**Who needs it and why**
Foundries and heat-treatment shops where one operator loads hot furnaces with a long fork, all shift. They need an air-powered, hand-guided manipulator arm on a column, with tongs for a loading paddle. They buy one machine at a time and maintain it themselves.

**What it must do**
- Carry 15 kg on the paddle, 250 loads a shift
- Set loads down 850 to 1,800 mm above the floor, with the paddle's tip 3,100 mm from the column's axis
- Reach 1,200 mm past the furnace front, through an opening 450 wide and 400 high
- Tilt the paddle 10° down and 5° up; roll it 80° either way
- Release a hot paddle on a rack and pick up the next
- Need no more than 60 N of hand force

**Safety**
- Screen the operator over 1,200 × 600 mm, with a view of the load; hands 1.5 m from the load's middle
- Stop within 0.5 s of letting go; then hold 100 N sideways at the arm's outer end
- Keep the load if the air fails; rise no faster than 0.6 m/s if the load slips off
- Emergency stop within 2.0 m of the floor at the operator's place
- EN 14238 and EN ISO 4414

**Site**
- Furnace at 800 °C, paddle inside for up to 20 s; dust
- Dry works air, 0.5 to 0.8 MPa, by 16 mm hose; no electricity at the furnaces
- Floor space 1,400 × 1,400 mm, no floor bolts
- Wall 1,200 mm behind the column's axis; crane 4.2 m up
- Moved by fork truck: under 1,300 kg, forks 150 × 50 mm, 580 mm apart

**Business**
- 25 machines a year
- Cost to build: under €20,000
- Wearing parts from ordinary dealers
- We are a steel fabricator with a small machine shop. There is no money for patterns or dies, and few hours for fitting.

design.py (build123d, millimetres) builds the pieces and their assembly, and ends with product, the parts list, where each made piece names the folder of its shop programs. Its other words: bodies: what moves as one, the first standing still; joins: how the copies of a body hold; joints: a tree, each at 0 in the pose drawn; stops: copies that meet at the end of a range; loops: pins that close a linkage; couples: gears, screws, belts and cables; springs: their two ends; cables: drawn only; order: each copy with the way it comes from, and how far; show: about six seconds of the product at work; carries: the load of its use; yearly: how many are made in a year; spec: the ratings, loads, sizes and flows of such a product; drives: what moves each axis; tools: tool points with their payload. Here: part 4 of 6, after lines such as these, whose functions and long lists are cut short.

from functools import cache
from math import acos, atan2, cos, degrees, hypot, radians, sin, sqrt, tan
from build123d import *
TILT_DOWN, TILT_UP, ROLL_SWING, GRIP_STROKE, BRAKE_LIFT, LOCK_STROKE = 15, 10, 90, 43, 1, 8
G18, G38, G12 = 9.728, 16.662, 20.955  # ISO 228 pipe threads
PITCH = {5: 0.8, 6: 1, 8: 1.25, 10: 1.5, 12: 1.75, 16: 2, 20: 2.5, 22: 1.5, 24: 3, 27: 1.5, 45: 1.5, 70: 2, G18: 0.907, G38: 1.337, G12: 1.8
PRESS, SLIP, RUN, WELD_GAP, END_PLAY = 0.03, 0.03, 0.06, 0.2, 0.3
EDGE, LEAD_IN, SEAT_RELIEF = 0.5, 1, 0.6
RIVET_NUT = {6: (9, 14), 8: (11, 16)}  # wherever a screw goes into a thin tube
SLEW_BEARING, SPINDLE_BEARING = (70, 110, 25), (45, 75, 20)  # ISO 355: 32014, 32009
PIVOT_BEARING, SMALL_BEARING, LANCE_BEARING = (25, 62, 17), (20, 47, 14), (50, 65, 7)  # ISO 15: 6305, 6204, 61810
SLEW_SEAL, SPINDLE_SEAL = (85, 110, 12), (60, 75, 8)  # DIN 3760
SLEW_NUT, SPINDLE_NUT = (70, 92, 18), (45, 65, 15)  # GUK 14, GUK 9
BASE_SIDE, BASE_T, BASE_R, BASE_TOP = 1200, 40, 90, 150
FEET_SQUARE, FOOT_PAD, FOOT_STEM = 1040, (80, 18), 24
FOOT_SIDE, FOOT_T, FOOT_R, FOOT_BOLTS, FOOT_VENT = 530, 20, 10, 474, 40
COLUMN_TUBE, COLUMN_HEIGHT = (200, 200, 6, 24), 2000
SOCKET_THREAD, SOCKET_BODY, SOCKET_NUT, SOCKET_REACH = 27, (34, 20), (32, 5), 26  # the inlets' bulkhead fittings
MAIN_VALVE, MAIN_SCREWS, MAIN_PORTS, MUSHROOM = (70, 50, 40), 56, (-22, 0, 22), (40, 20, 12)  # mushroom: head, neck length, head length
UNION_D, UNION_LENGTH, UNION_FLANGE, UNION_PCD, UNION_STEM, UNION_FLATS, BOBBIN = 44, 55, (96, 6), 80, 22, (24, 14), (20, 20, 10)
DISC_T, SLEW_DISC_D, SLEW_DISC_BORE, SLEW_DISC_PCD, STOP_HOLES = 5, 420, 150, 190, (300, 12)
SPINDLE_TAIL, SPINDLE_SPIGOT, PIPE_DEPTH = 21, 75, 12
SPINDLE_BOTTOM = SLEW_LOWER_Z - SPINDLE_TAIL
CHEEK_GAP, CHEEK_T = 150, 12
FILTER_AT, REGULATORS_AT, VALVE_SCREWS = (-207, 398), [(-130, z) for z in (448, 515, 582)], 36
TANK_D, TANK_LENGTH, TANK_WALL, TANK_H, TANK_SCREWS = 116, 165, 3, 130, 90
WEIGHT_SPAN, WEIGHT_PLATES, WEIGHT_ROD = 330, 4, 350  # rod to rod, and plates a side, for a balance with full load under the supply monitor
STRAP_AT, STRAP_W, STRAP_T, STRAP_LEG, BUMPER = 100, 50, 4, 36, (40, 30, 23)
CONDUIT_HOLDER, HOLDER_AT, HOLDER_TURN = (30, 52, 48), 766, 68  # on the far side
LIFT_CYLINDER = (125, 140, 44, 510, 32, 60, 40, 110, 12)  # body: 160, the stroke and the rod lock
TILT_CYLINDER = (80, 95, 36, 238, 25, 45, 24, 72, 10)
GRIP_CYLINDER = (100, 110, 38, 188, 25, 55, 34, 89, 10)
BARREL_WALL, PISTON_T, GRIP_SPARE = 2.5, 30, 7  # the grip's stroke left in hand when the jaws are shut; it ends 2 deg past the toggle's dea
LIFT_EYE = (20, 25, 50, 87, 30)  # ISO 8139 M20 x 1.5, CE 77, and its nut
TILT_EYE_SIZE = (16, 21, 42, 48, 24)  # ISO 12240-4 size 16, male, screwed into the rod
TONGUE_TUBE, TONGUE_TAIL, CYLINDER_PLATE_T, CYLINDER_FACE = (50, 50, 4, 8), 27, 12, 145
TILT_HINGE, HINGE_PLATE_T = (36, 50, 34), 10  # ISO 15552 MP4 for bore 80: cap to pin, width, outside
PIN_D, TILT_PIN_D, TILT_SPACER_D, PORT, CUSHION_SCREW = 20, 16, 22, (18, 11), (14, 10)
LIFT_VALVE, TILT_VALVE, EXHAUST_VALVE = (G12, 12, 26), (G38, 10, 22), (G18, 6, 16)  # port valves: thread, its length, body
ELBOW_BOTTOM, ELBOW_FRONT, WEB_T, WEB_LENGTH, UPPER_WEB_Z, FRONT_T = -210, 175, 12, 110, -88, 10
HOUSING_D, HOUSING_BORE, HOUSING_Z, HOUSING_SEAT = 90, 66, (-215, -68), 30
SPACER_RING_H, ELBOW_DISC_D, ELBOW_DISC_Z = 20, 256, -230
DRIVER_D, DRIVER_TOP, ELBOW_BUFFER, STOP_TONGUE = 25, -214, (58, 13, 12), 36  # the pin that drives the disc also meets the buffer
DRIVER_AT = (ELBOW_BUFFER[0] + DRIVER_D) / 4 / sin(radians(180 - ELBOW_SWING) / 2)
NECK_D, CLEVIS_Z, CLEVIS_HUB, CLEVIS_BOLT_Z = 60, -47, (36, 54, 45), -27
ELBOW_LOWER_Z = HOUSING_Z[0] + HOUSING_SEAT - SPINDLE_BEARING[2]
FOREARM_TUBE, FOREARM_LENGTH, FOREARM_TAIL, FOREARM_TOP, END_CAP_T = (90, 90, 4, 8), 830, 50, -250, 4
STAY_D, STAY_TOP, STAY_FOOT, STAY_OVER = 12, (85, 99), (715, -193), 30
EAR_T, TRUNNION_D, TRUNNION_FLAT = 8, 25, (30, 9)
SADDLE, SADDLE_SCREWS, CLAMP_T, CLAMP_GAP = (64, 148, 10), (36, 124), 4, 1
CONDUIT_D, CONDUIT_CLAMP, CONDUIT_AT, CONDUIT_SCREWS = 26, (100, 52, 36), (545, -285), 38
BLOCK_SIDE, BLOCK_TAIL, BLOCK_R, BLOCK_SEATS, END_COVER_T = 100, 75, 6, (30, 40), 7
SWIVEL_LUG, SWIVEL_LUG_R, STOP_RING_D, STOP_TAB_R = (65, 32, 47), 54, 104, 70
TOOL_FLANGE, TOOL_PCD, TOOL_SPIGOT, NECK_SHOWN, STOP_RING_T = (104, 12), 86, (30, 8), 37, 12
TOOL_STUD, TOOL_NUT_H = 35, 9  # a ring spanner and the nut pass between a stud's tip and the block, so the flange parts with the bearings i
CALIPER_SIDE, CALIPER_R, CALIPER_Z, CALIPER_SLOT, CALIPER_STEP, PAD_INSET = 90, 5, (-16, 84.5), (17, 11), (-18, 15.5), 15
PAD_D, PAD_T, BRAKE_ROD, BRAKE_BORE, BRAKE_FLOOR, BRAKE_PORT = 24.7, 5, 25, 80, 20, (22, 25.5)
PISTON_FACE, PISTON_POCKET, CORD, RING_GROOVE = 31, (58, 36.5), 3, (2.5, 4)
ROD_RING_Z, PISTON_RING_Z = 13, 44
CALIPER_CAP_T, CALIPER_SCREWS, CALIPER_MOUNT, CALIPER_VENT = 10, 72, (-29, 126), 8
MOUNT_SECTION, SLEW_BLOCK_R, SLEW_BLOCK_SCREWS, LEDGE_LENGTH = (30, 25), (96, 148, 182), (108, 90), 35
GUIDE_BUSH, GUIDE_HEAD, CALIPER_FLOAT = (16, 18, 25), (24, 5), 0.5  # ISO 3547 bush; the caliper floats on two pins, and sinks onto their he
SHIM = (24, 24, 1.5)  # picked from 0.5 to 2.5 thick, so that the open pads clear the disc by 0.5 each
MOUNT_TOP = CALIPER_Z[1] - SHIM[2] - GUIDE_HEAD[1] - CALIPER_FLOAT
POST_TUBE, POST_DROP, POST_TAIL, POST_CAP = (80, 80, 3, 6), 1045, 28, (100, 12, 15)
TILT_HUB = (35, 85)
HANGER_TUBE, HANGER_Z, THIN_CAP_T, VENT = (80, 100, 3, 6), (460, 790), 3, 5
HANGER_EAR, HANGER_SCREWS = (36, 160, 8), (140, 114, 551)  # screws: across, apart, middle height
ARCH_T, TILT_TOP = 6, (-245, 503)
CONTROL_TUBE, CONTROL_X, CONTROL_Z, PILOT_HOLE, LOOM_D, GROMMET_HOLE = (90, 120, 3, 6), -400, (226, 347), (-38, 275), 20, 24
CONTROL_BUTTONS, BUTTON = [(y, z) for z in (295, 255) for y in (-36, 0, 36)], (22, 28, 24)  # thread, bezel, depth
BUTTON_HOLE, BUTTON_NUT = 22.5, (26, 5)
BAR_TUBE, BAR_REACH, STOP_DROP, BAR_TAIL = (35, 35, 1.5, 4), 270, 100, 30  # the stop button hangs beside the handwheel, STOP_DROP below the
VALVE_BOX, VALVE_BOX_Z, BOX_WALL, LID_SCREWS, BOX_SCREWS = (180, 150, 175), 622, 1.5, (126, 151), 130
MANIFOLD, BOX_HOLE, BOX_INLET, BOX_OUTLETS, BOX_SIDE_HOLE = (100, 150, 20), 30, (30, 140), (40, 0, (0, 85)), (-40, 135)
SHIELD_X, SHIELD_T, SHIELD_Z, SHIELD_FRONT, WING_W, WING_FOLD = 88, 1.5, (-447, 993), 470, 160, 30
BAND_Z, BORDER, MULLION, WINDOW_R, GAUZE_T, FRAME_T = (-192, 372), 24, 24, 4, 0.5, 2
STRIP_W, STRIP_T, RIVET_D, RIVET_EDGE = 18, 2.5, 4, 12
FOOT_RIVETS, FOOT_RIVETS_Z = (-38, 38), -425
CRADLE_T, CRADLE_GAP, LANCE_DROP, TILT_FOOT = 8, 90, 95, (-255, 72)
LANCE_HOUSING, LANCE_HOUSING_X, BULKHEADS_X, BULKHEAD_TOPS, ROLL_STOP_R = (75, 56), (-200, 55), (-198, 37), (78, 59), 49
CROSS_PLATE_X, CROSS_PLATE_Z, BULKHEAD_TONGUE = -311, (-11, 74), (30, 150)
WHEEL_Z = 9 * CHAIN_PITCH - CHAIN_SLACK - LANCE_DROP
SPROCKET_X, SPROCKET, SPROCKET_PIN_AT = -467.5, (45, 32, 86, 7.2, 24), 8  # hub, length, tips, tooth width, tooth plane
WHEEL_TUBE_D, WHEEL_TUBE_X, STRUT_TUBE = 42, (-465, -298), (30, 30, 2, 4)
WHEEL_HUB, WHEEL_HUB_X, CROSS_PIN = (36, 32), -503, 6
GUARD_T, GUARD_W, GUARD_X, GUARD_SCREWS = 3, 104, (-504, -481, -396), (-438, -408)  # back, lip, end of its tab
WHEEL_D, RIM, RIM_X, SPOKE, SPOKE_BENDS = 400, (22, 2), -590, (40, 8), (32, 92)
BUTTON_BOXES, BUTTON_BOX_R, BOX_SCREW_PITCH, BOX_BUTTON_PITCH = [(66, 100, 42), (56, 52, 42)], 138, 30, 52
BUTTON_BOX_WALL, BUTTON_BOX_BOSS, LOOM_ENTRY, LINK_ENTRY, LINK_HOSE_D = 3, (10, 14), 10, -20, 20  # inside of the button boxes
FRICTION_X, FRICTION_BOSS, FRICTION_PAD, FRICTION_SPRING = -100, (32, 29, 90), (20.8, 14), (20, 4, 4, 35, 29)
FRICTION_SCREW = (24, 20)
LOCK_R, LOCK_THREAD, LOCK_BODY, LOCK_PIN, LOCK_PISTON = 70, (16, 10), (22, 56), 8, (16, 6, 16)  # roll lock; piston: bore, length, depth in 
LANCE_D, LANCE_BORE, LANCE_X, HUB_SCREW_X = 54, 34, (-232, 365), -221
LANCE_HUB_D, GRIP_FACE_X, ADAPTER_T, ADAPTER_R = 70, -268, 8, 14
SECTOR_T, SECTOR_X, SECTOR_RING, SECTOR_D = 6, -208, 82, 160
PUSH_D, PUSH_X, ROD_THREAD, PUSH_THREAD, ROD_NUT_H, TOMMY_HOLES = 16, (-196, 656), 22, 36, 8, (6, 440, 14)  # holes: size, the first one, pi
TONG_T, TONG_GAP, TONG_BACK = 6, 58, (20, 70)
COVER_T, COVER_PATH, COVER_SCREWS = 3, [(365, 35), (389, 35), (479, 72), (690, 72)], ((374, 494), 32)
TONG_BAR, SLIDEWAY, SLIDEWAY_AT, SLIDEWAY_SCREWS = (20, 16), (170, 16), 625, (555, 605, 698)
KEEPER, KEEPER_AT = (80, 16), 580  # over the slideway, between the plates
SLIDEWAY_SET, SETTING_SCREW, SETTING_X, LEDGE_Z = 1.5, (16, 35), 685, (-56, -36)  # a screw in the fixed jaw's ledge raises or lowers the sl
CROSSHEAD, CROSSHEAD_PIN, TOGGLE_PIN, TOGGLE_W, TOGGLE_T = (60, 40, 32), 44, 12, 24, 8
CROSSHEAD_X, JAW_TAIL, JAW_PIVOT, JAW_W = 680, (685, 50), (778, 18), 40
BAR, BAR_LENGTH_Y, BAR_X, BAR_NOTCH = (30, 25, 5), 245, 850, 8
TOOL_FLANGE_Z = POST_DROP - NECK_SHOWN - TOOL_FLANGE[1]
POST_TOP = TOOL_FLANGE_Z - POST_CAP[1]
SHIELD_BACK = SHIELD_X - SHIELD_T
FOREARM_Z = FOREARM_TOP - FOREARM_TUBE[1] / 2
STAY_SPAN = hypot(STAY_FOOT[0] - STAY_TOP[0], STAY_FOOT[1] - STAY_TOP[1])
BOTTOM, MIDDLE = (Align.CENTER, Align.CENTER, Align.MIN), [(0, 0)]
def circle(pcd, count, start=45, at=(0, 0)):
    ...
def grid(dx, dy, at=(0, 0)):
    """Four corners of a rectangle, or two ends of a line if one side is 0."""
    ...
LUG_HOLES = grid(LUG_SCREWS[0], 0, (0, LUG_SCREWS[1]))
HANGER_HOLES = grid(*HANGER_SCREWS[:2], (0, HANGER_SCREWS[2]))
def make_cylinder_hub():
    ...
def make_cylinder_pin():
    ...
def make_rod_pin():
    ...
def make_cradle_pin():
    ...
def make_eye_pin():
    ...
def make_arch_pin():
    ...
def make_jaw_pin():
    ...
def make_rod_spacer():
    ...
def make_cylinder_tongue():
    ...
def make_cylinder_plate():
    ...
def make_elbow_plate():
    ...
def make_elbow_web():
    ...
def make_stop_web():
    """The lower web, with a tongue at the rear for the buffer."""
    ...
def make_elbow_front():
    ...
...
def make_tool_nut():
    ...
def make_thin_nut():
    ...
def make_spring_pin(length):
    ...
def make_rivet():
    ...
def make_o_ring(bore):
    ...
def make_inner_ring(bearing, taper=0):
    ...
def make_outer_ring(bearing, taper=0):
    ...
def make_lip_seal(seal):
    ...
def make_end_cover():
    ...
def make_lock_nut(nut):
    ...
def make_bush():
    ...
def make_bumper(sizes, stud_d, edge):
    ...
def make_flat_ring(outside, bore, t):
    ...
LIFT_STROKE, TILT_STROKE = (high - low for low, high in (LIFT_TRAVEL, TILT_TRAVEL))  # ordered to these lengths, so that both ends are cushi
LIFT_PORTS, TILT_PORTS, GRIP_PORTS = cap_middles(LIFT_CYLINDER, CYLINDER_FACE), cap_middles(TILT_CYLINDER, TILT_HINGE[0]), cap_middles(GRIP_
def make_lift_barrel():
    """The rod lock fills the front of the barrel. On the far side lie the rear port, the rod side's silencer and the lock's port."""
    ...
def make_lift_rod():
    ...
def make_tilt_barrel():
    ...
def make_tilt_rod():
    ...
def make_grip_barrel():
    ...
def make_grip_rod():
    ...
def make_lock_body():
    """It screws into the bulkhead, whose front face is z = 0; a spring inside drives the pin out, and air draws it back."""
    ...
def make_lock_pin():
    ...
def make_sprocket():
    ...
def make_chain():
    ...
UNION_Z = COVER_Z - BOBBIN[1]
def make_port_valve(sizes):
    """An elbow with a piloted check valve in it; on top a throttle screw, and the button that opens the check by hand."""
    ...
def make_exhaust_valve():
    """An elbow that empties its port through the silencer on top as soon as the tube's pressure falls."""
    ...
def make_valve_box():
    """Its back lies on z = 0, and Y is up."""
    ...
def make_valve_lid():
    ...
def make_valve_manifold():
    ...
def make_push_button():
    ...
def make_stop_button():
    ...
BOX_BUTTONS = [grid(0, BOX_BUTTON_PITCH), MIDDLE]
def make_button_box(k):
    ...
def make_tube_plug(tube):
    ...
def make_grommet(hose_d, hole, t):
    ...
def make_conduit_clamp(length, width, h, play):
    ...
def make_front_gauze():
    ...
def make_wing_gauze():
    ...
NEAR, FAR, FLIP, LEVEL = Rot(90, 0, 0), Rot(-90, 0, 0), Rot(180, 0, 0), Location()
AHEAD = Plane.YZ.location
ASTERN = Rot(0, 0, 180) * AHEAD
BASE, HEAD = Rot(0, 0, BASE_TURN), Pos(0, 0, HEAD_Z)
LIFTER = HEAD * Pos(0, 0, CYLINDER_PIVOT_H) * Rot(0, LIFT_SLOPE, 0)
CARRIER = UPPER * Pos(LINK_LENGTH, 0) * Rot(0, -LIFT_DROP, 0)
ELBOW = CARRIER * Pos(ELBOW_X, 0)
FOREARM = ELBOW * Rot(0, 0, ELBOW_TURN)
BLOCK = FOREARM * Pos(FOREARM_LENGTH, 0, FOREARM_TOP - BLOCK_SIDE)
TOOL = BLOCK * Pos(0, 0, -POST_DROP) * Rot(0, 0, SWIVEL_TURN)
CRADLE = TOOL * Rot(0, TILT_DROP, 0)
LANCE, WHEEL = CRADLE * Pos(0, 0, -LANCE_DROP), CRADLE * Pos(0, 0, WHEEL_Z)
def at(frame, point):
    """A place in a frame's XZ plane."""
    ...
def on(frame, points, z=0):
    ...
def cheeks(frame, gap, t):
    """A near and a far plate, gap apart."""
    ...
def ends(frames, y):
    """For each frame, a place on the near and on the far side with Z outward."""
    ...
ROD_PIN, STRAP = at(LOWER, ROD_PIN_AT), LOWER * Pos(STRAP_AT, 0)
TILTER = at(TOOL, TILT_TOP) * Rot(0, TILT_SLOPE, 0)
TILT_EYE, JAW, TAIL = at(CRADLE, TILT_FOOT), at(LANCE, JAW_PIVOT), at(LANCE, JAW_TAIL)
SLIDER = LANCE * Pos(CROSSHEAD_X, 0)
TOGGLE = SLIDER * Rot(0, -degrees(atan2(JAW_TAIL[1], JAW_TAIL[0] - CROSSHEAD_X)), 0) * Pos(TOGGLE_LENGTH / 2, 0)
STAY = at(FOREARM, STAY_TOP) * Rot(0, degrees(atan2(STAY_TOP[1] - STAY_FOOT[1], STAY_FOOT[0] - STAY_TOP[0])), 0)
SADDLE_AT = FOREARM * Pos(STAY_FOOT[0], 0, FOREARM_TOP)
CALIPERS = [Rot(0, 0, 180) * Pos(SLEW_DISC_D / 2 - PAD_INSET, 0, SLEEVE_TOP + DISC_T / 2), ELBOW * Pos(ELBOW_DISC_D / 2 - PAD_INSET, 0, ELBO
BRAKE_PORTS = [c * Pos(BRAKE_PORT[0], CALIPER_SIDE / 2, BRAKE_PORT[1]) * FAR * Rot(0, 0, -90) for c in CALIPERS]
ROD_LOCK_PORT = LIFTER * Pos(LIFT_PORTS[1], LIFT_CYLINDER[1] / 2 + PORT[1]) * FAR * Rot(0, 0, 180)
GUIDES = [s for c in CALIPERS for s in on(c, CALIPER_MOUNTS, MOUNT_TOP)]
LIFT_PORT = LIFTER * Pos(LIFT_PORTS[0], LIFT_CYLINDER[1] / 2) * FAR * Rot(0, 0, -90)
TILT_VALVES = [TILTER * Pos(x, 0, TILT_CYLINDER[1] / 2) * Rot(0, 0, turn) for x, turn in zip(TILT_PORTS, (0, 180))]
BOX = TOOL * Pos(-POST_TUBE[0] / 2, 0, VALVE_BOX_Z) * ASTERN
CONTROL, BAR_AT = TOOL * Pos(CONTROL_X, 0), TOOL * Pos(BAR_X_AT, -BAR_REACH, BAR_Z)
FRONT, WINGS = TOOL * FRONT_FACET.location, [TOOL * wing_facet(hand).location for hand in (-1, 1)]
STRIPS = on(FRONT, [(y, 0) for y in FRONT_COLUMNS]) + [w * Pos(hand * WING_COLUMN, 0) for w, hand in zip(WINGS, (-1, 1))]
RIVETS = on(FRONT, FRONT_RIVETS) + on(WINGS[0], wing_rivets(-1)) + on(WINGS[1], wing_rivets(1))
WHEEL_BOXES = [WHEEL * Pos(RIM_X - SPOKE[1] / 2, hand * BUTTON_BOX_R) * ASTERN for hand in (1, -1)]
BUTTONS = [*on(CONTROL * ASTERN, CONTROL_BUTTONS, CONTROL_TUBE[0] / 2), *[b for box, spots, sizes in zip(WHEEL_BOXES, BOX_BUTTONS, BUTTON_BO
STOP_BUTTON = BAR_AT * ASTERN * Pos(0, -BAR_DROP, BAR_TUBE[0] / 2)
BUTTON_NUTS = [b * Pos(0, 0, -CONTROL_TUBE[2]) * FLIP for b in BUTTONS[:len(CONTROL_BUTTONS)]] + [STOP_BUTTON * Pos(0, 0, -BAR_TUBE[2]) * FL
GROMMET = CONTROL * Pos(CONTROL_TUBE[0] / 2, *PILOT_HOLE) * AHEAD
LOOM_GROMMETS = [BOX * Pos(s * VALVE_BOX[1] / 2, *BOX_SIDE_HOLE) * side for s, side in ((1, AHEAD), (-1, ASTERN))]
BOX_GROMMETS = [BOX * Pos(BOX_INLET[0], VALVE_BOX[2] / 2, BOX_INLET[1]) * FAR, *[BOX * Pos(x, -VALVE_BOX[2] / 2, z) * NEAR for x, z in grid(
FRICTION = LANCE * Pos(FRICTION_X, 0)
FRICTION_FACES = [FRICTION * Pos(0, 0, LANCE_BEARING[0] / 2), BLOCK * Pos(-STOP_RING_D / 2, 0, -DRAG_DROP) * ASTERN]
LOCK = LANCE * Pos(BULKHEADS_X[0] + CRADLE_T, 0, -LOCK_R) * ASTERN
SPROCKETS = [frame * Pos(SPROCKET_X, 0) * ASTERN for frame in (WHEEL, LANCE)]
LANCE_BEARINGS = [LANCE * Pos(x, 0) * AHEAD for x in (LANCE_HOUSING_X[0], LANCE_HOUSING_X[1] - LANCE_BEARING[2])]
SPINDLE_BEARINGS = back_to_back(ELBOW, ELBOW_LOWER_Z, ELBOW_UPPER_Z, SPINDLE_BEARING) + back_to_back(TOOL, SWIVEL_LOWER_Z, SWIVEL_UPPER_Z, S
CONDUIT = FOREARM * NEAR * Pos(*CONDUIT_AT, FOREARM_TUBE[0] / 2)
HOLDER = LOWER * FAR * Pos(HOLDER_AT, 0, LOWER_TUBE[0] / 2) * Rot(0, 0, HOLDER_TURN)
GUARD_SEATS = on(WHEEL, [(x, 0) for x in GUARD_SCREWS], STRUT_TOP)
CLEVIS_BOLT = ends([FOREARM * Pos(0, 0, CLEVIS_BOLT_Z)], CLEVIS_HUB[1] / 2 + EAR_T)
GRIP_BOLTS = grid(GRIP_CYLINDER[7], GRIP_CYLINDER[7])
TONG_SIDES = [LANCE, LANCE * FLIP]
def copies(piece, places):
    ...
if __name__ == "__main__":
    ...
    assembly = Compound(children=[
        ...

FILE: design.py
        ROD_PIN * NEAR * make_rod_pin(),  # Rod pin-1
        *copies(make_rod_spacer(), ends([ROD_PIN], LIFT_EYE[1] / 2 + 0.25)),  # Rod spacer
        HOLDER * make_conduit_clamp(*CONDUIT_HOLDER, 0),  # Conduit holder-1
        *copies(make_button_screw(6, 55), on(HOLDER, grid(0, CONDUIT_SCREWS), CONDUIT_HOLDER[2])),  # Holder screw

        LIFTER * make_cylinder_tongue(),  # Cylinder tongue-1
        LIFTER * NEAR * make_cylinder_hub(),  # Cylinder hub-1
        LIFTER * NEAR * make_cylinder_pin(),  # Cylinder pin-1
        LIFTER * Pos(CYLINDER_FACE - CYLINDER_PLATE_T, 0) * AHEAD * make_cylinder_plate(),  # Cylinder plate-1
        *copies(make_cap_screw(12, 30), on(LIFTER * ASTERN, grid(LIFT_CYLINDER[7], LIFT_CYLINDER[7]), CYLINDER_PLATE_T - CYLINDER_FACE)),  # Cylinder screw
        LIFTER * make_lift_barrel(),  # Lift cylinder-1
        LIFTER * make_lift_rod(),  # Lift piston rod-1
        LIFT_PORT * make_port_valve(LIFT_VALVE),  # Lift port valve-1

        *copies(make_elbow_plate(), cheeks(CARRIER, CHEEK_GAP, CHEEK_T)),  # Elbow plate
        ELBOW * Pos(0, 0, UPPER_WEB_Z) * make_elbow_web(),  # Elbow web-1
        ELBOW * Pos(0, 0, ELBOW_BOTTOM) * make_stop_web(),  # Stop web-1
        CARRIER * Pos(ELBOW_FRONT - FRONT_T, 0, ELBOW_BOTTOM) * AHEAD * make_elbow_front(),  # Elbow front-1
        ELBOW * Pos(0, 0, HOUSING_Z[0]) * make_elbow_housing(),  # Elbow housing-1
        ELBOW * Pos(-DRIVER_AT, 0, ELBOW_BOTTOM) * FLIP * make_bumper(ELBOW_BUFFER, 12, LEAD_IN),  # Elbow buffer-1
        *copies(make_outer_ring(SPINDLE_BEARING, 3), SPINDLE_BEARINGS),  # Spindle bearing cup
        *copies(make_inner_ring(SPINDLE_BEARING, 3), SPINDLE_BEARINGS),  # Spindle bearing cone
        *copies(make_lip_seal(SPINDLE_SEAL), [ELBOW * Pos(0, 0, HOUSING_Z[0] + SPINDLE_SEAL[2]) * FLIP, ELBOW * Pos(0, 0, HOUSING_Z[1] - SPINDLE_SEAL[2]), BLOCK * Pos(0, 0, SPINDLE_SEAL[2]) * FLIP]),  # Spindle seal
        *copies(make_lock_nut(SPINDLE_NUT), [FOREARM * Pos(0, 0, ELBOW_NUT_Z), TOOL * Pos(0, 0, SWIVEL_NUT_Z)]),  # Spindle lock nut

        Rot(0, 0, 180) * HEAD * make_slew_brake_block(),  # Slew brake block-1
        *copies(make_cap_screw(10, 40), on(HEAD, grid(0, SLEW_BLOCK_SCREWS[1], (-SLEW_BLOCK_SCREWS[0], 0)), MOUNT_SECTION[1])),  # Block screw
        *copies(make_elbow_brake_block(), on(ELBOW, grid(0, CALIPER_MOUNT[1]), ELBOW_DISC_Z + DISC_T / 2 + MOUNT_TOP - MOUNT_SECTION[1])),  # Elbow brake block
        *copies(make_flat_ring(GUIDE_BUSH[1] + PRESS, GUIDE_BUSH[0], GUIDE_BUSH[2]), [g * FLIP for g in GUIDES]),  # Guide bush
        *copies(make_guide_pin(), [g * Pos(0, 0, CALIPER_FLOAT) for g in GUIDES]),  # Guide pin
        *copies(make_brake_shim(), [s for c in CALIPERS for s in on(c, CALIPER_MOUNTS, CALIPER_Z[1] - SHIM[2])]),  # Brake shim
        *copies(make_brake_body(), CALIPERS),  # Brake body
        *copies(make_flat_ring(PAD_D, 0, PAD_T), [c * Pos(0, 0, z) for c in CALIPERS for z in (-PAD_BACK, DISC_T / 2)]),  # Brake pad
        *copies(make_brake_piston(), CALIPERS),  # Brake piston
        *copies(make_o_ring(BRAKE_ROD - 2 * RING_GROOVE[0]), [c * Pos(0, 0, ROD_RING_Z) for c in CALIPERS]),  # Rod O-ring
        *copies(make_o_ring(BRAKE_BORE - 2 * RING_GROOVE[0]), [c * Pos(0, 0, PISTON_RING_Z) for c in CALIPERS]),  # Piston O-ring
        *copies(make_brake_spring(), [c * Pos(0, 0, PISTON_POCKET[1]) for c in CALIPERS]),  # Brake spring
        *copies(make_brake_cap(), [c * Pos(0, 0, CALIPER_Z[1]) for c in CALIPERS]),  # Brake cap
        *copies(make_button_screw(6, 35), [s for c in CALIPERS for s in on(c, grid(CALIPER_SCREWS, CALIPER_SCREWS), CALIPER_Z[1] + CALIPER_CAP_T)]),  # Brake cap screw
        *copies(make_button_screw(10, 25), [s for c in CALIPERS for s in on(c, CALIPER_MOUNTS, CALIPER_Z[1] + CALIPER_CAP_T)]),  # Brake mount screw
        *copies(make_exhaust_valve(), [*BRAKE_PORTS, ROD_LOCK_PORT]),  # Quick exhaust valve

        FOREARM * Pos(0, 0, FOREARM_Z) * make_forearm(),  # Forearm-1
        FOREARM * Pos(-FOREARM_TAIL, 0, FOREARM_Z) * ASTERN * make_forearm_cap(),  # Forearm cap-1
        FOREARM * make_elbow_spindle(),  # Elbow spindle-1
        FOREARM * Pos(DRIVER_AT, 0, SPINDLE_FOOT) * make_disc_driver(),  # Disc driver-1
        FOREARM * Pos(0, 0, ELBOW_DISC_Z) * make_elbow_disc(),  # Elbow disc-1
        *copies(make_seal_ring(), [FOREARM * Pos(0, 0, z - SPACER_RING_H) for z in (ELBOW_LOWER_Z, ELBOW_NUT_Z)]),  # Seal ring
        FOREARM * Pos(0, 0, CLEVIS_Z) * make_clevis_hub(),  # Clevis hub-1
        *copies(make_top_ear(), cheeks(FOREARM, CLEVIS_HUB[1], EAR_T)),  # Top ear
        CLEVIS_BOLT[1] * make_cap_screw(10, 85),  # Clevis screw-1
        CLEVIS_BOLT[0] * make_nut(10, True),  # Clevis nut-1
        *copies(make_trunnion(), [STAY * Rot(0, 0, 180) * NEAR, STAY * Pos(STAY_SPAN, 0) * NEAR]),  # Trunnion
        STAY * Pos(-STAY_OVER, 0) * AHEAD * make_stay(),  # Stay-1
        *copies(make_nut(STAY_D, True), [STAY * Pos(-TRUNNION_FLAT[1], 0) * ASTERN, STAY * Pos(STAY_SPAN + TRUNNION_FLAT[1], 0) * AHEAD]),  # Stay nut
        SADDLE_AT * make_saddle(),  # Saddle-1
        *copies(make_foot_ear(), cheeks(at(FOREARM, STAY_FOOT), CLEVIS_HUB[1], EAR_T)),  # Foot ear
        SADDLE_AT * make_saddle_strap(),  # Saddle strap-1
        *copies(make_cap_screw(8, 16), on(SADDLE_AT * FLIP, grid(*SADDLE_SCREWS), CLAMP_GAP + CLAMP_T) + on(SADDLE_AT, MIDDLE, SADDLE[2])),  # Saddle screw with thread lock
        CONDUIT * make_conduit_clamp(*CONDUIT_CLAMP, 1),  # Conduit clamp-1
        *copies(make_button_screw(6, 45), on(CONDUIT, grid(0, CONDUIT_SCREWS), CONDUIT_CLAMP[2])),  # Conduit screw
        BLOCK * make_swivel_block(),  # Swivel block-1
        BLOCK * Pos(-SWIVEL_LUG_R - SWIVEL_LUG[0] / 2, 0, -SWIVEL_LUG[2]) * make_swivel_lug(),  # Swivel lug-1
        BLOCK * Pos(0, 0, BLOCK_SIDE - END_COVER_T) * make_end_cover(),  # End cover-1

        TOOL * Pos(0, 0, TOOL_FLANGE_Z) * make_swivel_spindle(),  # Swivel spindle-1
        TOOL * Pos(0, 0, TOOL_FLANGE_Z + TOOL_FLANGE[1]) * make_swivel_stop(),  # Swivel stop-1
        *copies(make_tool_stud(), on(TOOL, circle(TOOL_PCD, 4), TOOL_FLANGE_Z)),  # Tool stud
        *copies(make_tool_nut(), on(TOOL, circle(TOOL_PCD, 4), TOOL_FLANGE_Z + TOOL_FLANGE[1] + STOP_RING_T)),  # Tool nut
        TOOL * Pos(0, 0, POST_TOP) * make_post_cap(),  # Post cap-1
        TOOL * make_post(),  # Post-1
        TOOL * Pos(0, TILT_HUB[1] / 2) * NEAR * make_tilt_hub(),  # Tilt hub-1
        *copies(make_bush(), [*ends([TOOL], TILT_HUB[1] / 2), WHEEL * Pos(WHEEL_TUBE_X[0], 0) * ASTERN, WHEEL * Pos(WHEEL_TUBE_X[1], 0) * AHEAD]),  # Flanged bush
        TOOL * Pos((POST_TUBE[0] + HANGER_TUBE[0]) / 2, 0, HANGER_Z[0] + THIN_CAP_T) * make_hanger(),  # Hanger-1
        *copies(make_hanger_cap(), [TOOL * Pos((POST_TUBE[0] + HANGER_TUBE[0]) / 2, 0, z) for z in (HANGER_Z[0], HANGER_Z[1] - THIN_CAP_T)]),  # Hanger cap
        *copies(make_hanger_ear(), [TOOL * Pos(SHIELD_BACK - HANGER_EAR[2], 0, HANGER_SCREWS[2]) * side * Pos(0, HANGER_TUBE[1] / 2) * AHEAD for side in (LEVEL, FLIP)]),  # Hanger ear
        TOOL * make_shield_lug(),  # Shield lug-1
        *copies(make_arch(), cheeks(TOOL, POST_TUBE[1], ARCH_T)),  # Arch
        TILTER * NEAR * make_arch_pin(),  # Arch pin-1
        *copies(make_hinge_spacer(), ends([TILTER], TILT_HINGE[1] / 2 + 0.25)),  # Hinge spacer
        CONTROL * make_control_box(),  # Control box-1
        CONTROL * Pos(0, 0, CONTROL_Z[1]) * make_control_cap(),  # Control cap-1
        BAR_AT * make_control_arm(),  # Control arm-1
        BAR_AT * make_control_bar(),  # Control bar-1
        *copies(make_tube_plug(BAR_TUBE), [BAR_AT * Pos(0, ARM_LENGTH) * FAR, BAR_AT * Pos(0, 0, -BAR_DROP - BAR_TAIL) * FLIP]),  # Tube plug
        CONTROL * Pos(0, 0, CONTROL_Z[0]) * FLIP * make_tube_plug(CONTROL_TUBE),  # Box plug-1
        GROMMET * make_grommet(LOOM_D, GROMMET_HOLE, CONTROL_TUBE[2]),  # Grommet-1
        *copies(make_grommet(LOOM_D, GROMMET_HOLE, BOX_WALL), LOOM_GROMMETS),  # Loom grommet
        *copies(make_grommet(CONDUIT_D, BOX_HOLE, BOX_WALL), BOX_GROMMETS),  # Box grommet
        *copies(make_push_button(), BUTTONS),  # Push button valve
        STOP_BUTTON * make_stop_button(),  # Stop button valve-1
        *copies(make_flat_ring(BUTTON_NUT[0], BUTTON[0], BUTTON_NUT[1]), BUTTON_NUTS),  # Button nut
        BOX * make_valve_box(),  # Valve box-1
        BOX * Pos(0, 0, BOX_WALL) * make_valve_manifold(),  # Valve manifold-1
        *copies(make_button_screw(6, 35), on(BOX, grid(0, BOX_SCREWS), BOX_WALL + MANIFOLD[2])),  # Manifold screw
        BOX * Pos(0, 0, VALVE_BOX[0]) * make_valve_lid(),  # Valve box lid-1
        *copies(make_button_screw(5, 12), on(BOX, grid(*LID_SCREWS), VALVE_BOX[0] + 4)),  # Lid screw
        TILTER * make_tilt_barrel(),  # Tilt cylinder-1
        TILTER * make_tilt_rod(),  # Tilt piston rod-1
        *copies(make_port_valve(TILT_VALVE), TILT_VALVES),  # Tilt port valve

        TOOL * make_shield(),  # Shield-1
        FRONT * Pos(0, 0, -SHIELD_T - GAUZE_T) * make_front_gauze(),  # Front gauze-1
        *copies(make_wing_gauze(), [w * Pos(0, 0, -SHIELD_T - GAUZE_T) for w in WINGS]),  # Wing gauze
        FRONT * Pos(0, 0, -SHIELD_T - STRIP_T) * make_front_frame(),  # Front frame-1
        *copies(make_wing_frame(), [w * Pos(0, 0, -SHIELD_T - STRIP_T) for w in WINGS]),  # Wing frame
        *copies(make_upper_strip(), [s * Pos(0, 0, -SHIELD_T - STRIP_T) for s in STRIPS]),  # Upper strip
        *copies(make_lower_strip(), [s * Pos(0, 0, -SHIELD_T - STRIP_T) for s in STRIPS]),  # Lower strip
        FRONT * Pos(0, FOOT_RIVETS_Z, -SHIELD_T - STRIP_T) * Rot(0, 0, 90) * make_foot_strip(),  # Foot strip-1
        *copies(make_rivet(), RIVETS),  # Rivet
        *copies(make_cap_screw(6, 10), on(FRONT, HANGER_HOLES + LUG_HOLES)),  # Shield screw with thread lock

        *copies(make_cradle_plate(), cheeks(CRADLE, CRADLE_GAP, CRADLE_T)),  # Cradle plate
        LANCE * Pos(BULKHEADS_X[0], 0) * AHEAD * make_rear_bulkhead(),  # Rear bulkhead-1
        LANCE * Pos(BULKHEADS_X[1], 0) * AHEAD * make_front_bulkhead(),  # Front bulkhead-1
        CRADLE * Pos(CROSS_PLATE_X, 0) * AHEAD * make_cross_plate(),  # Cross plate-1
        LANCE * AHEAD * make_lance_housing(),  # Lance housing-1
        WHEEL * Pos(WHEEL_TUBE_X[0], 0) * AHEAD * make_wheel_tube(),  # Wheel tube-1
        WHEEL * Pos(CROSS_PLATE_X, 0, (WHEEL_TUBE_D + STRUT_TUBE[1]) / 2) * ASTERN * make_wheel_strut(),  # Wheel strut-1
        CRADLE * NEAR * make_cradle_pin(),  # Cradle pin-1
        TILT_EYE * NEAR * make_eye_pin(),  # Eye pin-1
        *copies(make_eye_spacer(), ends([TILT_EYE], TILT_EYE_SIZE[1] / 2 + 0.25)),  # Eye spacer
        LANCE * Pos(BULKHEADS_X[0], 0, ROLL_STOP_R) * ASTERN * make_cap_screw(8, 10),  # Roll stop screw-1
        LOCK * make_lock_body(),  # Roll lock-1
        LOCK * make_lock_pin(),  # Roll lock pin-1
        FRICTION * Pos(0, 0, FRICTION_BOSS[1]) * make_friction_boss(),  # Friction boss-1
        *copies(make_flat_ring(FRICTION_PAD[0], 0, FRICTION_PAD[1]), FRICTION_FACES),  # Friction pad
        *copies(make_friction_spring(), [f * Pos(0, 0, FRICTION_PAD[1]) for f in FRICTION_FACES]),  # Friction spring
        *copies(make_set_screw(*FRICTION_SCREW), [f * Pos(0, 0, FRICTION_PAD[1] + FRICTION_SPRING[4] + FRICTION_SCREW[1]) for f in FRICTION_FACES]),  # Friction screw
        *copies(make_outer_ring(LANCE_BEARING), LANCE_BEARINGS),  # Lance bearing outer
        *copies(make_inner_ring(LANCE_BEARING), LANCE_BEARINGS),  # Lance bearing inner

        WHEEL * AHEAD * make_wheel_shaft(),  # Wheel shaft-1
        *copies(make_sprocket(), SPROCKETS),  # Sprocket
        *copies(make_spring_pin(SPROCKET[0]), [s * Pos(0, -SPROCKET[0] / 2, SPROCKET_PIN_AT) * FAR for s in SPROCKETS]),  # Sprocket pin
        CRADLE * Pos(SPROCKET_X - SPROCKET[4], 0, (WHEEL_Z - LANCE_DROP) / 2) * AHEAD * make_chain(),  # Chain-1
        WHEEL * make_chain_guard(),  # Chain guard-1
        *copies(make_button_screw(6, 12), [s * Pos(0, 0, GUARD_T) for s in GUARD_SEATS]),  # Guard screw
        WHEEL * Pos(WHEEL_HUB_X, 0) * ASTERN * make_wheel_hub(),  # Wheel hub-1

        WHEEL * Pos(WHEEL_PIN_X, 0, -WHEEL_HUB[0] / 2) * make_spring_pin(WHEEL_HUB[0]),  # Wheel pin-1
        WHEEL * make_wheel_spoke(),  # Wheel spoke-1
        WHEEL * Pos(RIM_X, 0) * AHEAD * make_wheel_rim(),  # Wheel rim-1
        WHEEL_BOXES[0] * make_button_box(0),  # Left button box-1
        WHEEL_BOXES[1] * make_button_box(1),  # Right button box-1
        *copies(make_button_screw(5, 16), [s for b in WHEEL_BOXES for s in on(b * FLIP, grid(BOX_SCREW_PITCH, 0), SPOKE[1])]),  # Button box screw

        LANCE * AHEAD * make_lance(),  # Lance-1
        LANCE * AHEAD * make_lance_hub(),  # Lance hub-1
        *copies(make_button_screw(8, 16), [side * Pos(HUB_SCREW_X, 0, HUB_FLAT) for side in TONG_SIDES]),  # Hub screw
        LANCE * Pos(SECTOR_X, 0) * AHEAD * make_roll_sector(),  # Roll sector-1
        LANCE * Pos(GRIP_FACE_X, 0) * AHEAD * make_grip_plate(),  # Grip plate-1
        LANCE * make_grip_barrel(),  # Grip cylinder-1
        LANCE * make_grip_rod(),  # Grip piston rod-1
        LANCE * Pos(GRIP_REAR_X, 0) * ASTERN * make_sprocket_plate(),  # Sprocket plate-1
        LANCE * AHEAD * make_sprocket_stub(),  # Sprocket stub-1
        *copies(make_cap_screw(10, 25), on(LANCE * AHEAD, GRIP_BOLTS, GRIP_FACE_X + ADAPTER_T) + on(LANCE * ASTERN, GRIP_BOLTS, ADAPTER_T - GRIP_REAR_X)),  # Grip cylinder screw
        LANCE * Pos(PUSH_X[0], 0) * AHEAD * make_push_rod(),  # Push rod-1
        *copies(make_thin_nut(), [LANCE * Pos(x, 0) * AHEAD for x in (PUSH_X[0] + ROD_THREAD, CROSSHEAD_X - CROSSHEAD_PIN - ROD_NUT_H)]),  # Rod nut

        LANCE * Pos(LANCE_X[1], 0) * AHEAD * make_tong_back(),  # Tong back-1
        *copies(make_tong_plate(), cheeks(LANCE, TONG_GAP, TONG_T)),  # Tong plate
        *copies(make_tong_bar(), [at(side, (COVER_SCREWS[0][1], COVER_PATH[-1][1])) for side in TONG_SIDES]),  # Tong bar
        *copies(make_tong_cover(), TONG_SIDES),  # Tong cover
        *copies(make_button_screw(6, 12), [s for side in TONG_SIDES for x, (_, z) in zip(COVER_SCREWS[0], COVER_PATH[::3]) for s in on(side, grid(0, COVER_SCREWS[1], (x, 0)), z + COVER_T)]),  # Cover screw
        at(LANCE, (SLIDEWAY_AT, SLIDEWAY_Z)) * NEAR * make_slideway(),  # Slideway-1
        at(LANCE, (KEEPER_AT, KEEPER_Z)) * NEAR * make_crosshead_keeper(),  # Crosshead keeper-1
        *copies(make_button_screw(8, 16), ends([at(LANCE, s) for s in SLIDEWAY_HOLES + KEEPER_HOLES], TONG_GAP / 2 + TONG_T)),  # Slideway screw
        at(LANCE, (SETTING_X, SLIDEWAY_Z - SLIDEWAY[1] / 2 - SETTING_SCREW[1])) * FLIP * make_set_screw(*SETTING_SCREW),  # Setting screw-1
        at(LANCE, (SETTING_X, LEDGE_Z[0])) * FLIP * make_thin_nut(),  # Setting nut-1
        SLIDER * make_crosshead(),  # Crosshead-1
        *copies(make_toggle_link(), cheeks(TOGGLE, JAW_W + 2 * END_PLAY, TOGGLE_T)),  # Toggle link
        *copies(make_toggle_pin(), [SLIDER * NEAR, TAIL * NEAR]),  # Toggle pin
        LANCE * Pos(0, JAW_W / 2) * NEAR * make_moving_jaw(),  # Moving jaw-1
        LANCE * Pos(0, TONG_GAP / 2) * NEAR * make_fixed_jaw(),  # Fixed jaw-1
        JAW * NEAR * make_jaw_pin(),  # Jaw pin-1
        *copies(make_pivot_spacer(), ends([JAW], JAW_W / 2 + 0.5)),  # Pivot spacer
        LANCE * Pos(BAR_X, 0) * NEAR * make_paddle_bar(),  # Paddle bar-1
        LANCE * make_paddle(),  # Paddle-1
    ])


# ======== The product

S235, S355, C45, CRMO, DC01 = "mild steel S235", "structural steel S355", "steel C45", "alloy steel 42CrMo4", "steel DC01"
STAINLESS = "stainless steel 304"
WHITE, GREEN, YELLOW, GREY = "#e9e3d1 paint", "#4d6236 paint", "#e6cf1e paint", "#57524d paint"
ZINC, OLIVE, BLACKENED, SCALED = "zinc steel", "#77744f zinc steel", "blackened steel", "#8d7a5c stainless steel"

MADE = [
    (S235, GREEN, ["Base plate", "Fork tube"]),
    (S235, WHITE, ["Counterweight", "Head spacer", "Hand hole cover"]),
    (S235, ZINC, ["Valve panel", "Stop strap", "Rod bracket", "Rod lug", "Bracket bar", "Saddle strap"]),
    (S355, WHITE, ["Foot plate", "Column", "Brace", "Column flange", "Slew sleeve", "Sleeve flange", "Slew spindle", "Head disc", "Head plate", "Head back",
                   "Upper link", "Upper diaphragm", "Splice plate", "Link tail", "Weight sleeve", "Link hub", "Lower link", "Lower diaphragm", "Link root", "Link cheek", "Bolt sleeve", "Link block",
                   "Elbow plate", "Elbow web", "Stop web", "Elbow front", "Elbow housing", "Elbow brake block", "Forearm", "Forearm cap", "Elbow spindle", "Disc driver", "Swivel block", "Swivel lug"]),
    (S355, ZINC, ["Sleeve cover", "Cylinder tongue", "Cylinder hub", "Cylinder plate", "Slew brake block", "Brake cap",
                  "Pivot washer", "Pin washer", "Swivel stop", "Rod spacer", "Eye spacer", "Hinge spacer", "Sprocket plate", "Sprocket stub"]),
    (S355, OLIVE, ["Clevis hub", "Top ear", "Foot ear", "Saddle"]),
    (C45, ZINC, ["Pivot housing", "Small housing", "Seal ring", "Trunnion", "Stay", "Push rod", "Wheel shaft"]),
    (CRMO, BLACKENED, ["Link pin", "Cylinder pin", "Rod pin", "Cradle pin", "Eye pin", "Arch pin", "Jaw pin", "Toggle pin", "Guide pin"]),
    (CRMO, WHITE, ["Swivel spindle"]),
    (S235, YELLOW, ["Post cap", "Post", "Tilt hub", "Hanger", "Hanger cap", "Hanger ear", "Shield lug", "Control box", "Control cap", "Control arm", "Control bar",
                    "Cradle plate", "Rear bulkhead", "Front bulkhead", "Cross plate", "Lance housing", "Friction boss", "Wheel tube", "Wheel strut",
                    "Wheel hub", "Wheel spoke", "Wheel rim", "Lance hub", "Roll sector", "Grip plate"]),
    (S355, YELLOW, ["Arch"]),
    (DC01, GREY, ["Shield", "Front frame", "Wing frame", "Upper strip", "Lower strip", "Foot strip", "Chain guard"]),
    (S355, BLACKENED, ["Disc spacer", "Slew disc", "Elbow disc", "Lance", "Tong back", "Tong plate", "Tong bar", "Fixed jaw", "Slideway", "Crosshead keeper", "Toggle link", "Pivot spacer"]),
    (STAINLESS, SCALED, ["Tong cover", "Moving jaw", "Paddle bar", "Paddle"]),
    ("aluminium 6061-T6", "aluminium", ["Brake body"]),
    (STAINLESS, "stainless steel", ["Brake piston", "Brake shim"]),
    ("phosphor bronze", "bronze", ["Crosshead"]),
    ("spring steel", BLACKENED, ["Brake spring", "Friction spring"]),
]

# Thread lock also goes on the tool studs, on the stop, hub, bracket, brake mount, grip cylinder and friction screws, and, in a grade for 230 C, on those of the tongs.
STANDARD = {
    "ISO4017 M20x55": ["Foot bolt"], "ISO7089 M20": ["Foot washer", "Weight washer"], "ISO7089 M12": ["Bracket washer"], f"ROD M20x{WEIGHT_ROD}": ["Weight rod"],
    "ISO4032 M24": ["Foot nut"], "ISO7040 M20": ["Weight nut"], "ISO4032 M12": ["Bracket nut"], "ISO4035 M16": ["Rod nut", "Setting nut"], "ISO7040 M12": ["Stay nut"], "ISO7040 M10": ["Clevis nut"],
    "ISO4017 M12x120": ["Bracket screw"], "ISO4762 M12x30": ["Flange screw", "Cylinder screw"],
    "ISO4762 M10x85": ["Clevis screw"], "ISO4762 M10x40": ["Block screw"], "ISO4762 M10x25": ["Grip cylinder screw"],
    "ISO4762 M8x20": ["Reservoir screw"], "ISO4762 M8x16": ["Saddle screw with thread lock"], "ISO4762 M8x10": ["Roll stop screw"],
    "ISO4762 M6x60": ["Relay screw"], "ISO4762 M6x50": ["Selector screw"], "ISO4762 M6x12": ["Union screw"], "ISO4762 M6x10": ["Shield screw with thread lock"], "ISO4762 M5x35": ["Head valve screw"],
    "ISO7380 M10x25": ["Brake mount screw"], "ISO7380 M10x20": ["Pivot screw with thread lock"], "ISO7380 M8x25": ["Spacer screw"], "ISO7380 M8x16": ["Pin screw with thread lock", "Slideway screw", "Hub screw"],
    "ISO7380 M6x55": ["Holder screw"], "ISO7380 M6x45": ["Conduit screw"], "ISO7380 M6x35": ["Brake cap screw", "Manifold screw"], "ISO7380 M6x25": ["Disc screw"], "ISO7380 M6x20": ["Housing screw"],
    "ISO7380 M6x16": ["Sleeve cover screw", "Panel screw"], "ISO7380 M6x12": ["Strap screw with thread lock", "Cover screw", "Clip screw", "Guard screw"], "ISO7380 M6x10": ["Hand hole screw"],
    "ISO7380 M5x20": ["Small housing screw"], "ISO7380 M5x16": ["Button box screw"], "ISO7380 M5x12": ["Lid screw", "Main valve screw"], "ISO4026 M24x20": ["Friction screw"], "ISO4026 M16x35": ["Setting screw"],
    "RIVET 4x4": ["Rivet"], "ORING 20x3": ["Rod O-ring"], "ORING 75x3": ["Piston O-ring"],
}


def thread(d, start, end, male=False):
    return {"male": male, "d": d, "pitch": PITCH[d], "from": list(start), "to": list(end)}


def z_threads(d, points, start, end, male=False):
    return [thread(d, (x, y, start), (x, y, end), male) for x, y in points]


def cap_threads(cylinder, x, way):
    return [thread(cylinder[8], (x, y, z), (x + way * 2 * cylinder[8], y, z)) for y, z in grid(cylinder[7], cylinder[7])]


def button_box_threads(k):
    return z_threads(5, grid(BOX_SCREW_PITCH, 0), 0, 12) + z_threads(BUTTON[0], BOX_BUTTONS[k], BUTTON_BOXES[k][2], BUTTON_BOXES[k][2] - BUTTON_BOX_WALL)


def unit(name, material, finish, grams, threads=None):
    return {"bought": name, "material": material, "finish": finish, "grams": grams, **({"threads": threads} if threads else {})}


LIFT_UNIT = f"pneumatic locking cylinder, ISO 15552 mountings, bore 125, stroke {LIFT_STROKE:.0f}, 10 bar, low friction, both ends cushioned, spring-applied rod lock 8 kN that opens at 4 bar, rod thread M20x1.5 with eye"
TILT_UNIT = f"pneumatic cylinder ISO 15552, bore 80, stroke {TILT_STROKE:.0f}, 10 bar, both ends cushioned, rear hinge MP4, female rod thread M16 with eye"
GRIP_UNIT = f"pneumatic cylinder ISO 15552, bore 100, stroke {GRIP_STROKE + GRIP_SPARE}, 10 bar, female rod thread, with piloted check valves with bleed buttons"
LOCK_UNIT = "pneumatic index plunger M16, pin 8, stroke 8, sprung out, 10 bar"
UNION_UNIT, GAUZE = "rotary union for air G3/8, 10 bar", "woven stainless wire gauze 0.5 mm, cut to size"
UNITS = {
    "Lift cylinder": unit(LIFT_UNIT, "aluminium", "aluminium", 11000, cap_threads(LIFT_CYLINDER, CYLINDER_FACE, 1) + [thread(G12, *[(LIFT_PORTS[0], LIFT_CYLINDER[1] / 2 - depth, 0) for depth in (0, PIPE_DEPTH + 2)]),
                          thread(G18, *[(LIFT_PORTS[1], LIFT_CYLINDER[1] / 2 + PORT[1] - depth, 0) for depth in (0, EXHAUST_VALVE[1] + 2)])]),
    "Lift piston rod": unit(LIFT_UNIT, "steel", "chrome", 4700),
    "Lift port valve": unit("banjo valve G1/2, 10 mm: throttle for both ways, and piloted check valve with bleed button", "brass", "nickel", 240, z_threads(G12, MIDDLE, 0, -LIFT_VALVE[1], True)),
    "Tilt port valve": unit("banjo valve G3/8, 8 mm: meter-out throttle and piloted check valve with bleed button", "brass", "nickel", 130, z_threads(G38, MIDDLE, 0, -TILT_VALVE[1], True)),
    "Tilt cylinder": unit(TILT_UNIT, "aluminium", "aluminium", 2500, z_threads(G38, [(x, 0) for x in TILT_PORTS], TILT_CYLINDER[1] / 2, TILT_CYLINDER[1] / 2 - PIPE_DEPTH)),
    "Tilt piston rod": unit(TILT_UNIT, "steel", "chrome", 1500),
    "Grip cylinder": unit(GRIP_UNIT, "aluminium", "#8b8882 aluminium", 2900, cap_threads(GRIP_CYLINDER, GRIP_REAR_X, 1) + cap_threads(GRIP_CYLINDER, GRIP_FACE_X, -1)),
    "Grip piston rod": unit(GRIP_UNIT, "steel", "chrome", 1200, [thread(PUSH_D, (PUSH_X[0] + ROD_THREAD, 0, 0), (PUSH_X[0] - 2, 0, 0))]),
    "Roll lock": unit(LOCK_UNIT, "steel", ZINC, 110, z_threads(LOCK_THREAD[0], MIDDLE, 0, LOCK_THREAD[1], True)),
    "Roll lock pin": unit(LOCK_UNIT, "steel", "steel", 25),
    "Brake pad": unit("moulded brake lining disc 24.7x5, friction 0.4 on steel", "phenolic laminate", "#3a342e plastic", 5),
    "Friction pad": unit("moulded brake lining disc 20.8x14, friction 0.3 on steel", "phenolic laminate", "#4a3424 plastic", 10),
    "Pivot shim": unit("shim ring DIN 988 25x35x1", "steel", "steel", 4),
    "Small shim": unit("shim ring DIN 988 20x28x1", "steel", "steel", 2),
    "Slew bearing cup": unit("tapered roller bearing 32014 X, 70x110x25", "steel", "steel", 300),
    "Slew bearing cone": unit("tapered roller bearing 32014 X, 70x110x25", "steel", "steel", 540),
    "Spindle bearing cup": unit("tapered roller bearing 32009 X, 45x75x20", "steel", "steel", 120),
    "Spindle bearing cone": unit("tapered roller bearing 32009 X, 45x75x20", "steel", "steel", 220),
    "Pivot bearing outer": unit("ball bearing 6305-2RS C3, 25x62x17", "steel", BLACKENED, 165),
    "Pivot bearing inner": unit("ball bearing 6305-2RS C3, 25x62x17", "steel", "steel", 65),
    "Small bearing outer": unit("ball bearing 6204-2RS C3, 20x47x14", "steel", BLACKENED, 75),
    "Small bearing inner": unit("ball bearing 6204-2RS C3, 20x47x14", "steel", "steel", 31),
    "Lance bearing outer": unit("ball bearing 61810-2Z C3, 50x65x7", "steel", "steel", 32),
    "Lance bearing inner": unit("ball bearing 61810-2Z C3, 50x65x7", "steel", "steel", 20),
    "Slew seal": unit("shaft seal DIN 3760 85x110x12", "rubber NBR", "black rubber", 65),
    "Spindle seal": unit("shaft seal DIN 3760 60x75x8", "rubber FKM", "black rubber", 22),
    "End cover": unit("sealing end cover 75x7", "rubber NBR", "#d8d4c6 plastic", 40),
    "Slew lock nut": unit("self-locking shaft nut GUK 14, M70x2", "steel", "steel", 330, z_threads(SLEW_NUT[0], MIDDLE, 0, SLEW_NUT[2])),
    "Spindle lock nut": unit("self-locking shaft nut GUK 9, M45x1.5", "steel", "steel", 160, z_threads(SPINDLE_NUT[0], MIDDLE, 0, SPINDLE_NUT[2])),
    "Flanged bush": unit("sintered bronze flanged bush 20x24x20, flange 28x2", "bronze", "bronze", 24),
    "Guide bush": unit("wrapped steel bush with PTFE lining, ISO 3547, 16x18x25", "steel", "steel", 10),
    "Tool stud": unit(f"stud DIN 939 M10x{TOOL_STUD}, 8.8", "steel", ZINC, 25, z_threads(10, MIDDLE, 0, -POST_CAP[1], True) + z_threads(10, MIDDLE, TOOL_STUD - 26, TOOL_STUD, True)),
    "Tool nut": unit("all-metal lock nut ISO 7719 M10, class 8", "steel", ZINC, 11, z_threads(10, MIDDLE, 0, TOOL_NUT_H)),
    "Levelling foot": unit("levelling foot M24, pad 80", "steel", ZINC, 1000, z_threads(FOOT_STEM, MIDDLE, FOOT_PAD[1] + 14, BASE_TOP - 3, True)),
    "Lift buffer": unit("rubber buffer 40x30 with stud M8x23", "rubber NR", "black rubber", 65, z_threads(8, MIDDLE, 0, -BUMPER[2], True)),
    "Elbow buffer": unit("polyurethane stop buffer 58x13, 90 Shore A, on a steel hub with stud M12x12", "TPU", "black rubber", 85, z_threads(12, MIDDLE, 0, -ELBOW_BUFFER[2], True)),
    "Union bobbin": unit("rubber bobbin 20x20, stud M6x10 and thread M6", "rubber NR", "black rubber", 18, z_threads(6, MIDDLE, 0, -BOBBIN[2], True) + z_threads(6, MIDDLE, BOBBIN[1], BOBBIN[1] - 8)),
    "Rivet nut": unit("blind rivet nut M6, flush head, for a 9 mm hole", "steel", ZINC, 4, z_threads(6, MIDDLE, 0, -RIVET_NUT[6][1])),
    "Buffer nut": unit("blind rivet nut M8, flush head, for an 11 mm hole", "steel", ZINC, 6, z_threads(8, MIDDLE, 0, -RIVET_NUT[8][1])),
    "Sprocket pin": unit("slotted spring pin ISO 8752 6x45", "spring steel", BLACKENED, 6),
    "Wheel pin": unit("slotted spring pin ISO 8752 6x36", "spring steel", BLACKENED, 5),
    "Sprocket": unit("sprocket ISO 606 08B-1, 20 teeth, hub 45, bore 20, cross-drilled", "steel", BLACKENED, 600),
    "Chain": unit("roller chain ISO 606 08B-1, 38 links", "steel", BLACKENED, 330),
    "Rotary union body": unit(UNION_UNIT, "aluminium", "aluminium", 300, z_threads(G38, MIDDLE, -UNION_LENGTH, PIPE_DEPTH - UNION_LENGTH)),
    "Rotary union rotor": unit(UNION_UNIT, "steel", "steel", 110, z_threads(G38, MIDDLE, SPINDLE_BOTTOM - UNION_Z, SPINDLE_BOTTOM - UNION_Z + PIPE_DEPTH - 2, True)),
    "Inlet socket": unit("bulkhead elbow M27x1.5, female G1/2 to 10 mm push-in", "brass", "nickel", 150, z_threads(SOCKET_THREAD, MIDDLE, -COLUMN_TUBE[2], SOCKET_NUT[1], True) + z_threads(G12, MIDDLE, SOCKET_NUT[1], SOCKET_NUT[1] - PIPE_DEPTH - 2)),
    "Socket nut": unit("lock nut M27x1.5 for a bulkhead fitting", "brass", "nickel", 13, z_threads(SOCKET_THREAD, MIDDLE, 0, SOCKET_NUT[1])),
    "Inlet elbow": unit("swivel elbow G1/2 for 16 mm hose", "brass", "nickel", 95, z_threads(G12, MIDDLE, 0, -PIPE_DEPTH, True)),
    "Main stop valve": unit("shut-off and dump valve 3/2 G3/8, 10 bar, two inlets through a shuttle valve, with latching, lockable mushroom button", "aluminium", "#c0281e plastic", 380, z_threads(5, grid(MAIN_SCREWS, 0), 0, -12)),
    "Union elbow": unit("push-in swivel elbow G3/8, 10 mm", "brass", "nickel", 50, z_threads(G38, MIDDLE, 0, -10, True)),
    "Spindle elbow": unit("push-in swivel elbow G3/8, 10 mm", "brass", "nickel", 50, z_threads(G38, MIDDLE, 0, -10, True)),
    "Quick exhaust valve": unit("quick-exhaust valve G1/8, swivel elbow for 8 mm tube, with silencer, 10 bar", "brass", "nickel", 45, z_threads(G18, MIDDLE, 0, -EXHAUST_VALVE[1], True)),
    "Filter regulator": unit("filter-regulator G3/8 with reverse flow, 40 micron, 10 bar, with gauge, take-off port and, after that port, non-return valve", "aluminium", "#4a4644 paint", 620, z_threads(6, grid(VALVE_SCREWS, 0), 0, 12)),
    "Balance regulator": unit("precision pressure regulator G1/4, 0.1 to 8 bar", "aluminium", "aluminium", 300, z_threads(6, grid(VALVE_SCREWS, 0), 0, 12)),
    "Relay valve": unit("pilot-operated precision relay valve G1/2, 10 bar, with silencer", "aluminium", "#a9a9ad aluminium", 850),
    "Balance selector": unit("block of two air-piloted 3/2 valves G1/8, 10 bar: one of three pressures", "aluminium", "aluminium", 330),
    "Supply monitor": unit("pressure sequence valve 3/2 G1/8, 10 bar, spring return, set to vent its outlet under 4.5 bar", "aluminium", "aluminium", 120),
    "Brake valve": unit("air-piloted valve 3/2 G1/8, 10 bar, vented at rest, spring return under 3 bar of pilot, with silencer", "aluminium", "aluminium", 110),
    "Reservoir bleed valve": unit("air-piloted valve 2/2 G1/8, 10 bar, open at rest, with 1 mm throttle and silencer", "aluminium", "aluminium", 110),
    "Line connector": unit("keyed multi-tube connector, seven push-in ways, 4 and 6 mm, 10 bar", "aluminium", "black plastic", 190),
    "Reservoir": unit("air reservoir 1.5 l, 10 bar, with drain", "aluminium", "aluminium", 750, z_threads(8, grid(0, TANK_SCREWS), 0, 12)),
    "Valve box": unit("steel enclosure 150x175x180", "steel", "#c3c6d2 paint", 1750, z_threads(5, grid(*LID_SCREWS), VALVE_BOX[0], VALVE_BOX[0] - 12)),
    "Valve box lid": unit("steel enclosure 150x175x180", "steel", "#c3c6d2 paint", 380),
    "Valve manifold": unit("manifold with six air-piloted valves G1/8: self-holding start and dump 3/2, free 3/2, tilt 5/3 and tongs 5/2 with two-hand blocks, "
                           "the tongs' with a regulator, double 3/2 memory for loaded and bare, roll lock 3/2 with delay", "aluminium", "aluminium", 1900),
    "Push button valve": unit("pneumatic push-button valve 3/2, spring return, M22x1.5, 4 mm tube", "aluminium", "black plastic", 35, z_threads(BUTTON[0], MIDDLE, 0, -12, True)),
    "Stop button valve": unit("pneumatic emergency stop valve 3/2, open at rest, latching 40 mm mushroom, M22x1.5, 4 mm tube", "aluminium", "#c0281e plastic", 60, z_threads(BUTTON[0], MIDDLE, 0, -12, True)),
    "Button nut": unit("ring nut M22x1.5 for a push button", "brass", "nickel", 6, z_threads(BUTTON[0], MIDDLE, 0, BUTTON_NUT[1])),
    "Left button box": unit("button enclosure, two 22 mm holes", "aluminium", YELLOW, 210, button_box_threads(0)),
    "Right button box": unit("button enclosure, one 22 mm hole", "aluminium", YELLOW, 120, button_box_threads(1)),
    "Tube plug": unit("ribbed plug for 35x35 tube", "LDPE", "#e6cf1e plastic", 8),
    "Box plug": unit("ribbed plug for 120x90 tube", "LDPE", "#e6cf1e plastic", 60),
    "Hole plug": unit("snap-in cap plug for a 20 mm hole in a 12 mm wall", "LDPE", "#d8d4c6 plastic", 2),
    "Grommet": unit("rubber grommet 20 x 24, for a 3 mm wall", "rubber EPDM", "black rubber", 5),
    "Loom grommet": unit("rubber grommet 20 x 24, for a 1.5 mm wall", "rubber EPDM", "black rubber", 4),
    "Box grommet": unit("rubber grommet 26 x 30", "rubber EPDM", "black rubber", 6),
    "Hose clip": unit("P-clip 16 mm", "PA6", "black plastic", 5),
    "Conduit clamp": unit("guide clamp for 26 mm conduit", "PA6", "black plastic", 110),
    "Conduit holder": unit("clamp for 26 mm conduit", "PA6", "black plastic", 50),
    "Front gauze": unit(GAUZE, STAINLESS, "#8f7f5a clear", 330),
    "Wing gauze": unit(GAUZE, STAINLESS, "#8f7f5a clear", 115),
}

PIECES = {**{name: {"folder": name.lower().replace(" ", "_"), "material": material, "finish": finish} for material, finish, names in MADE for name in names},
          **{name: {"bought": sold_as, **({"finish": ZINC} if "screw" in name else {})} for sold_as, names in STANDARD.items() for name in names}, **UNITS}
PIECES["Base plate"]["threads"] = z_threads(FOOT_STEM, grid(FEET_SQUARE, FEET_SQUARE), 0, BASE_T) + z_threads(20, grid(FOOT_BOLTS, FOOT_BOLTS), BASE_T, 0)
PIECES["Push rod"]["threads"] = z_threads(PUSH_D, MIDDLE, 0, PUSH_THREAD, True) + z_threads(PUSH_D, MIDDLE, PUSH_X[1] - PUSH_X[0], PUSH_X[1] - PUSH_X[0] - PUSH_THREAD, True)
PIECES["Crosshead"]["threads"] = [thread(PUSH_D, (-CROSSHEAD_PIN, 0, 0), (ROD_THREAD - CROSSHEAD_PIN, 0, 0))]


def n(name, first=1, last=None, step=1):
    """Copies of a piece, by their numbers."""
    return [f"{name}-{k}" for k in range(first, (last or first) + 1, step)]


def one(*names):
    return [f"{name}-1" for name in names]


def spot(frame, *point):
    return [round(v, 3) for v in (frame * Pos(*point or (0, 0, 0))).position]


def way(frame, direction):
    return [round(v, 6) for v in ((frame * Pos(*direction)).position - frame.position).normalized()]


FORE, AFT, LEFT, RIGHT, UP, DOWN = (1, 0, 0), (-1, 0, 0), (0, 1, 0), (0, -1, 0), (0, 0, 1), (0, 0, -1)


def pivot_fixed(k):
    return n("Pivot housing", 2 * k - 1, 2 * k) + n("Pivot bearing outer", 2 * k - 1, 2 * k) + n("Housing screw", 8 * k - 7, 8 * k)


def pivot_turning(k):
    return n("Link hub", k) + n("Link pin", k) + [c for name in ("Pivot shim", "Pivot bearing inner", "Pivot washer", "Pivot screw with thread lock") for c in n(name, 2 * k - 1, 2 * k)]


def pin_ends(first, last):
    return n("Pin washer", first, last) + n("Pin screw with thread lock", first, last)


def caliper(k):
    return [*n("Brake body", k), *n("Brake pad", 2 * k - 1), *n("Brake spring", k), *n("Brake cap", k), *n("Brake shim", 2 * k - 1, 2 * k), *n("Quick exhaust valve", k),
            *n("Guide pin", 2 * k - 1, 2 * k), *n("Brake cap screw", 4 * k - 3, 4 * k), *n("Brake mount screw", 2 * k - 1, 2 * k)]


def piston(k):
    return n("Brake piston", k) + n("Brake pad", 2 * k) + n("Rod O-ring", k) + n("Piston O-ring", k)


BODIES = {
    "base": one("Base plate"),
    "head": [*one("Slew spindle", "Head disc", "Head back", "Head spacer", "Slew lock nut", "Rotary union rotor", "Spindle elbow", "Reservoir", "Relay valve", "Balance selector", "Valve panel", "Filter regulator", "Slew brake block"),
             *n("Head plate", 1, 2), *n("Slew bearing cone", 1, 2), *n("Spacer screw", 1, 4), *n("Reservoir screw", 1, 2), *n("Relay screw", 1, 2), *n("Balance regulator", 1, 3), *n("Panel screw", 1, 10),
             *n("Selector screw", 1, 2), *n("Hole plug", 1, 2), *pivot_fixed(1), *pivot_fixed(2), *n("Small housing", 1, 2), *n("Small housing screw", 1, 8), *n("Small bearing outer", 1, 2), *n("Block screw", 1, 2),
             *one("Reservoir bleed valve", "Supply monitor", "Brake valve", "Line connector"), *n("Head valve screw", 1, 8), *n("Guide bush", 1, 2)],
    "slew caliper": caliper(1),
    "slew brake": piston(1),
    "lower link": [*one("Lower link", "Lower diaphragm", "Link root", "Stop strap", "Lift buffer", "Buffer nut", "Rod bracket", "Bracket bar", "Rod pin", "Conduit holder", "Link block"), *n("Link cheek", 1, 2), *n("Bolt sleeve", 1, 2), *n("Strap screw with thread lock", 1, 4), *n("Rod lug", 1, 2),
                   *n("Rod spacer", 1, 2), *n("Bracket washer", 1, 2), *n("Bracket screw", 1, 2), *n("Bracket nut", 1, 2), *n("Holder screw", 1, 2), *n("Rivet nut", 4, 9), *pivot_turning(2), *pivot_turning(4), *pin_ends(3, 4)],
